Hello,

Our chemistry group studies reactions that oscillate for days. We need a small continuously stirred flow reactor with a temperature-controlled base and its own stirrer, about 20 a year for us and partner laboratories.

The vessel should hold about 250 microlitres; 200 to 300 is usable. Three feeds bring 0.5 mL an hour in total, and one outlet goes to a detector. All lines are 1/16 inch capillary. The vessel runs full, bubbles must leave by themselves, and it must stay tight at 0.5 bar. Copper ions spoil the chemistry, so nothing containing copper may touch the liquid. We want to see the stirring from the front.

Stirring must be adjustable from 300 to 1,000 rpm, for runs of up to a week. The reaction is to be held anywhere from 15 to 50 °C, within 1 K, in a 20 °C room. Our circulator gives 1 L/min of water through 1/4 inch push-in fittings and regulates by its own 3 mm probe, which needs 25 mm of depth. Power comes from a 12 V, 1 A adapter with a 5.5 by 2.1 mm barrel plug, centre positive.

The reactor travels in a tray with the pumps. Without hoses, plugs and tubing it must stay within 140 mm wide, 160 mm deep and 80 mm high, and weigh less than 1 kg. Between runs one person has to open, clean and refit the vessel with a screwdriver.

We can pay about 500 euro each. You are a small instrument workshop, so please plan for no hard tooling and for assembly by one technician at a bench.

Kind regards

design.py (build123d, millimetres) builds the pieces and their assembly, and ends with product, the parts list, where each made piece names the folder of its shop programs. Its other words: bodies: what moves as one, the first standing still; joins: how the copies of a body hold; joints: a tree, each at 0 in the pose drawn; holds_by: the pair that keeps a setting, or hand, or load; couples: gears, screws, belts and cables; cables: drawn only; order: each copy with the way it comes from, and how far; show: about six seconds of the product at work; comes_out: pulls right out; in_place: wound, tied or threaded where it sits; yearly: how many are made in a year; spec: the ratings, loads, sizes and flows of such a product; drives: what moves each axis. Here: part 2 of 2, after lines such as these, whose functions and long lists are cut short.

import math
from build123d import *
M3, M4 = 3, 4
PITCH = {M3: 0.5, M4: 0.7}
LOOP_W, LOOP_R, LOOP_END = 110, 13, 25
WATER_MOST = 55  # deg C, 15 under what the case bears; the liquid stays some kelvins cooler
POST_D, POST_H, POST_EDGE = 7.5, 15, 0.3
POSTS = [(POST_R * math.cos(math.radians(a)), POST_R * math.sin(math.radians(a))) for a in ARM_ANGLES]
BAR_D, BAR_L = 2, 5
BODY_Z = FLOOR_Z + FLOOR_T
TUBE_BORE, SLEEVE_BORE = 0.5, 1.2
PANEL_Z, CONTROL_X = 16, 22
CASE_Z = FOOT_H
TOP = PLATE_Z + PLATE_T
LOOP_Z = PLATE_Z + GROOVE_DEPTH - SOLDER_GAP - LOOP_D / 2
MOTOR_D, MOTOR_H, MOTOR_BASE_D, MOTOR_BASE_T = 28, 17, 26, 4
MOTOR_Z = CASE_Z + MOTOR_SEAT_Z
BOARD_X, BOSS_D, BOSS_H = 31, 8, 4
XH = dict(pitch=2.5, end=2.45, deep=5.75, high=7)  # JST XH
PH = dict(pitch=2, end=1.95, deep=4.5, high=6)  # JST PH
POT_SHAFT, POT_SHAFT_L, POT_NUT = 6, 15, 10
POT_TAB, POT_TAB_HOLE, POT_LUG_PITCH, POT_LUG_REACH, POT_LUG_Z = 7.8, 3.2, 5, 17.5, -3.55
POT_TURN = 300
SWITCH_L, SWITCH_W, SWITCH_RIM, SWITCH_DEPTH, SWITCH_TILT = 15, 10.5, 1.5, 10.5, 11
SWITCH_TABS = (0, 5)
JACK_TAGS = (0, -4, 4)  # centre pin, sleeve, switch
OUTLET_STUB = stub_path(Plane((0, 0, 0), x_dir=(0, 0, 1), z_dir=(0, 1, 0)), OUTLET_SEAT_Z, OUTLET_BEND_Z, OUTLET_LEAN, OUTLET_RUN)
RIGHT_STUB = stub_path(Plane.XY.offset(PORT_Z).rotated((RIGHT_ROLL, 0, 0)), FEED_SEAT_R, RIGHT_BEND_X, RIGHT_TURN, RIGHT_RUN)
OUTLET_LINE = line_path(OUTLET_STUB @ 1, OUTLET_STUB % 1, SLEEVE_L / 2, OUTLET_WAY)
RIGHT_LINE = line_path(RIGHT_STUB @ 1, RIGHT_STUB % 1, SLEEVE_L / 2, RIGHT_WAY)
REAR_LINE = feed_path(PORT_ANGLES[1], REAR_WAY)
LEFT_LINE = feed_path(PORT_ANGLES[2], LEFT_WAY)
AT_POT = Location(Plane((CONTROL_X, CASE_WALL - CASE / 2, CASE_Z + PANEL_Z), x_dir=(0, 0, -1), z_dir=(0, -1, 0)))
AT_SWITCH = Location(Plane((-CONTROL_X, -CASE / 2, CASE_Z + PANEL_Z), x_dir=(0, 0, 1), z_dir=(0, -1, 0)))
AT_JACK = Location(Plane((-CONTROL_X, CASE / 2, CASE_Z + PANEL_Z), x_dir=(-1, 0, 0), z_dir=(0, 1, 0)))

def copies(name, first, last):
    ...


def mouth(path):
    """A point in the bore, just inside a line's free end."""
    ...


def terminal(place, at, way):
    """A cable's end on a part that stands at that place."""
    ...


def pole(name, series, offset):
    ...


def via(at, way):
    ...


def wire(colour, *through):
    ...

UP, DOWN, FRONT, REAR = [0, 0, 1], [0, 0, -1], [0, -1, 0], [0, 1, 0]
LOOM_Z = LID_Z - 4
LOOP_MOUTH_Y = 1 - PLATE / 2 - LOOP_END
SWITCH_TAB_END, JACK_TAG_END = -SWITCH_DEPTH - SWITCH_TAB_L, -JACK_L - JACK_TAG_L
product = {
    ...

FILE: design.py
    "joins": [
        ["Water loop-1", "Plate-1", "solder"],  # soft solder, on a hot plate
        ["Glass floor-1", "Dome body-1", "glue"],  # a plasma bond, without adhesive
        ["Dome cap-1", "Dome body-1", "press"],
        ["Top fitting-1", "Dome cap-1", "press"],
        ["Outlet stub-1", "Dome cap-1", "press"],
        *[[name, "Dome body-1", "press"] for name in ("Right feed stub-1", "Rear feed line-1", "Left feed line-1")],
        *[["Sleeve-1", name, "press"] for name in ("Outlet stub-1", "Outlet line-1")],
        *[["Sleeve-2", name, "press"] for name in ("Right feed stub-1", "Right feed line-1")],
        *[[name, "Stirrer case-1", "glue"] for name in copies("Foot", 1, 4)],
        *[[name, "Stirrer case-1", "press"] for name in copies("Insert", 1, 4)],  # their knurls are melted in with a hot tip
        *[[name, "Motor base-1", "glue"] for name in copies("Motor screw", 1, 4)],  # removable thread lock
        *[[name, "Motor bell-1", "glue"] for name in copies("Carrier screw", 1, 2)],  # removable thread lock
        *[[name, "Magnet carrier-1", "glue"] for name in copies("Drive magnet", 1, 2)],
        *[[f"{name} header-1", "Driver board-1", "solder"] for name in ("Supply", "Motor", "Speed")],
        *[[f"{name} plug-1", f"{name} header-1", "press"] for name in ("Supply", "Motor", "Speed")],  # held by their contacts and friction locks
        ["Speed knob-1", "Potentiometer shaft-1", "press"],
        ["Switch housing-1", "Stirrer case-1", "snap"],
    ],
    "joints": [
        {"name": "stirrer", "type": "hinge", "on": "frame", "moves": "rotor", "at": [0, 0, MOTOR_Z + MOTOR_H / 2], "axis": UP},
        # The bar has no pivot: it lies loose on the glass, where the magnets' field holds it down and centres it
        {"name": "stir bar", "type": "hinge", "on": "frame", "moves": "bar", "at": [0, 0, TOP + BODY_Z + BAR_D / 2], "axis": UP},
        *[{"name": f"clamp {k}", "type": "screw", "on": "frame", "moves": f"screw {k}", "at": [x, y, TOP + POST_H], "axis": UP, "pitch": PITCH[M4],
           "range": [0, 12 * 360], "comes_out": True, "holds_by": [f"Clamp screw-{k}", "Strap-1"]} for k, (x, y) in enumerate(POSTS, 1)],
        {"name": "speed", "type": "hinge", "on": "frame", "moves": "knob", "at": list(AT_POT.position), "axis": REAR, "range": [0, POT_TURN]},
        {"name": "power", "type": "hinge", "on": "frame", "moves": "rocker", "at": list((AT_SWITCH * Location((0, 0, SWITCH_RIM / 2))).position), "axis": [-1, 0, 0], "range": [0, 2 * SWITCH_TILT]},
    ],
    # No teeth: the magnets turn the bar through lid, plate and glass floor, with 27 mT, and it slips at about 0.05 mN m
    "couples": [{"follows": "stir bar", "drive": "stirrer", "ratio": 1, "between": ["Stir bar-1", "Drive magnet-1"]}],
    "drives": [{"joint": "stirrer", "by": ["Motor windings-1", "Motor bell-1"], "rated": 0.005, "peak": 0.015, "speed": 6000, "brake": False}],
    # Supply: one rail, 12 V 1 A from a plug-in adapter, by the barrel socket, the rocker switch (which cuts the drive) and the supply plug to the board's 0.75 A fuse.
    # Board: its DRV10983 makes 3.3 V for the speed potentiometer (three wires, speed plug) and drives the motor without sensors, 0.5 A at most (three phases, motor plug).
    "cables": [
        wire("red", terminal(AT_JACK, (0, JACK_TAGS[0], JACK_TAG_END), (0, 0, -1)), via((-CONTROL_X - 2, 0, CASE_Z + PANEL_Z - 3), FRONT),
             terminal(AT_SWITCH, (SWITCH_TABS[0], 0, SWITCH_TAB_END), (0, 0, 1))),
        wire("red", terminal(AT_SWITCH, (SWITCH_TABS[1], 0, SWITCH_TAB_END), (0, 0, -1)), via((-CONTROL_X - 2, 2, CASE_Z + PANEL_Z + 4), REAR),
             via((-17, 17, LOOM_Z - 5), (1, 1, 0)), via((0, 23, LOOM_Z - 3), (1, 0, 0.1)), via((BOARD_X - 9, 23, LOOM_Z - 1), (1, 0, 0)), pole("supply", XH, -0.5)),
        wire("black", terminal(AT_JACK, (0, JACK_TAGS[1], JACK_TAG_END), (0, 0, -1)), via((-CONTROL_X + 8, 25, CASE_Z + PANEL_Z - 1), (1, 0, 0.4)),
             via((BOARD_X - 6, 25, LOOM_Z), (1, 0, 0)), pole("supply", XH, 0.5)),
        *[wire(colour, via((0.7 * MOTOR_BASE_D / 2 - k, 0.7 * MOTOR_BASE_D / 2 + k, MOTOR_Z + MOTOR_BASE_T - 1), (1, 1, 0)),
               via((19, 14 + 2 * k, MOTOR_Z + 11), (1, 0, 2)), via((BOARD_X + 2, 5 + 2.5 * k, LOOM_Z - 1), (1, -0.6, 0)), pole("motor", XH, k))
          for colour, k in (("blue", -1), ("yellow", 0), ("green", 1))],
        *[wire(colour, terminal(AT_POT, (k * POT_LUG_PITCH, -POT_LUG_REACH, POT_LUG_Z), (0, -1, 0)),
               via((-3, -36, CASE_Z + PANEL_Z + 2 - 4 * k), (0, 1, 0.2)), via((BOARD_X - 9, -25 + 2 * k, LOOM_Z - 1 - k), (1, 0, 0)), pole("speed", PH, -k))
          for colour, k in (("black", -1), ("white", 0), ("red", 1))],  # red from the clockwise lug to pin 1, the high end: clockwise is faster
    ],
    "order": [
        {"put": ["Stirrer case-1"]},
        {"put": copies("Insert", 1, 4), "from": UP, "travel": 40},
        {"put": copies("Foot", 1, 4), "from": DOWN, "travel": 10},
        {"put": ["Socket body-1", "Socket contacts-1"], "from": REAR, "travel": 25},
        {"put": ["Socket nut-1"], "from": FRONT, "travel": 20},
        {"put": ["Switch housing-1", "Switch rocker-1"], "from": FRONT, "travel": 25},
        {"put": ["Potentiometer body-1", "Potentiometer shaft-1"], "path": [[0, POT_SHAFT_L + 1, 0], [0, 0, 40]]},
        {"put": ["Potentiometer nut-1"], "from": FRONT, "travel": 25},
        {"put": ["Speed knob-1"], "from": FRONT, "travel": 20},  # with the shaft at its anticlockwise stop and the mark on the dial's first tick
        {"put": ["Motor base-1", "Motor windings-1", "Motor bell-1"], "from": UP, "travel": 40},
        {"put": copies("Motor screw", 1, 4), "from": DOWN, "travel": 15},
        {"group": "magnet rotor", "steps": [{"put": ["Magnet carrier-1"]}, {"put": copies("Drive magnet", 1, 2), "from": UP, "travel": 10}]},
        {"put": ["@magnet rotor"], "from": UP, "travel": 20},
        {"put": copies("Carrier screw", 1, 2), "from": UP, "travel": 20},
        {"group": "driver", "steps": [{"put": ["Driver board-1"]}, {"put": ["Supply header-1", "Motor header-1", "Speed header-1"], "from": UP, "travel": 10}]},
        {"put": ["@driver"], "from": UP, "travel": 35},
        {"put": copies("Pan screw", 1, 4), "from": UP, "travel": 35},
        {"put": ["Supply plug-1", "Motor plug-1", "Speed plug-1"], "from": UP, "travel": 25},
        {"put": ["Stirrer lid-1"], "from": UP, "travel": 15},
        {"group": "base", "steps": [
            {"put": ["Plate-1"]},
            {"put": ["Water loop-1"], "from": DOWN, "travel": 10},
            {"put": copies("Post", 1, 4), "from": UP, "travel": 15},
            {"put": copies("Post screw", 1, 4), "from": DOWN, "travel": 15}]},
        {"put": ["@base"], "from": UP, "travel": 20},
        {"put": copies("Case screw", 1, 4), "from": DOWN, "travel": 45},
        {"put": ["Heat paste-1"], "in_place": "poured"},
        {"group": "vessel", "steps": [
            {"put": ["Glass floor-1"]},
            {"put": ["Dome body-1"], "from": UP, "travel": 10},
            {"put": ["Stir bar-1"], "from": UP, "travel": 15},
            {"put": ["Joint ring-1"], "from": UP, "travel": 10},
            {"put": ["Dome cap-1"], "from": UP, "travel": 15}]},
        {"put": ["@vessel"], "from": UP, "travel": 25},
        {"put": ["Strap-1"], "from": UP, "travel": 25},
        {"put": ["Top fitting-1"], "from": UP, "travel": 15},
        # One tail at a time, crosswise: it is pulled until its hole drops over the collar, and its screw is run down onto the collar
        *[{"put": [f"Clamp screw-{k}"], "from": UP, "travel": 20} for k in (1, 3, 2, 4)],
        {"put": ["Left feed line-1"], "from": [-1, 0, 0], "travel": 10},
        {"put": ["Rear feed line-1"], "from": REAR, "travel": 10},
        {"put": ["Right feed stub-1"], "from": [1, 0, 0], "travel": 10},
        {"put": ["Sleeve-2"], "from": list(RIGHT_STUB % 1), "travel": 10},
        {"put": ["Right feed line-1"], "from": list(RIGHT_STUB % 1), "travel": 10},
        {"put": ["Outlet stub-1"], "from": UP, "travel": 25},
        {"put": ["Sleeve-1"], "from": list(OUTLET_STUB % 1), "travel": 10},
        {"put": ["Outlet line-1"], "from": list(OUTLET_STUB % 1), "travel": 10},
    ],
    "show": [
        {"move": {f"clamp {k}": 180 for k in range(1, 5)}, "seconds": 0.6},
        {"move": {f"clamp {k}": 0 for k in range(1, 5)}, "seconds": 0.8},
        {"move": {"power": 2 * SWITCH_TILT}, "seconds": 0.4},
        {"move": {"speed": 200, "stirrer": 360}, "seconds": 1.2},
        {"move": {"stirrer": 2160}, "seconds": 3, "steady": True},
    ],
    "spec": {
        "grams": 860,  # estimated: reactor 690, stirrer 170
        "volts": 12,
        "watts": 3,
        "hot": {"Water loop-1": WATER_MOST},
        "flows": [*[{"of": "water", "bar": 0.5, "in": mouth(feed), "out": mouth(OUTLET_LINE), "bore": TUBE_BORE} for feed in (LEFT_LINE, REAR_LINE, RIGHT_LINE)],
                  {"of": "water", "bar": 1, "in": [-LOOP_W / 2, LOOP_MOUTH_Y, LOOP_Z], "out": [LOOP_W / 2, LOOP_MOUTH_Y, LOOP_Z], "bore": 4}],
    },
}
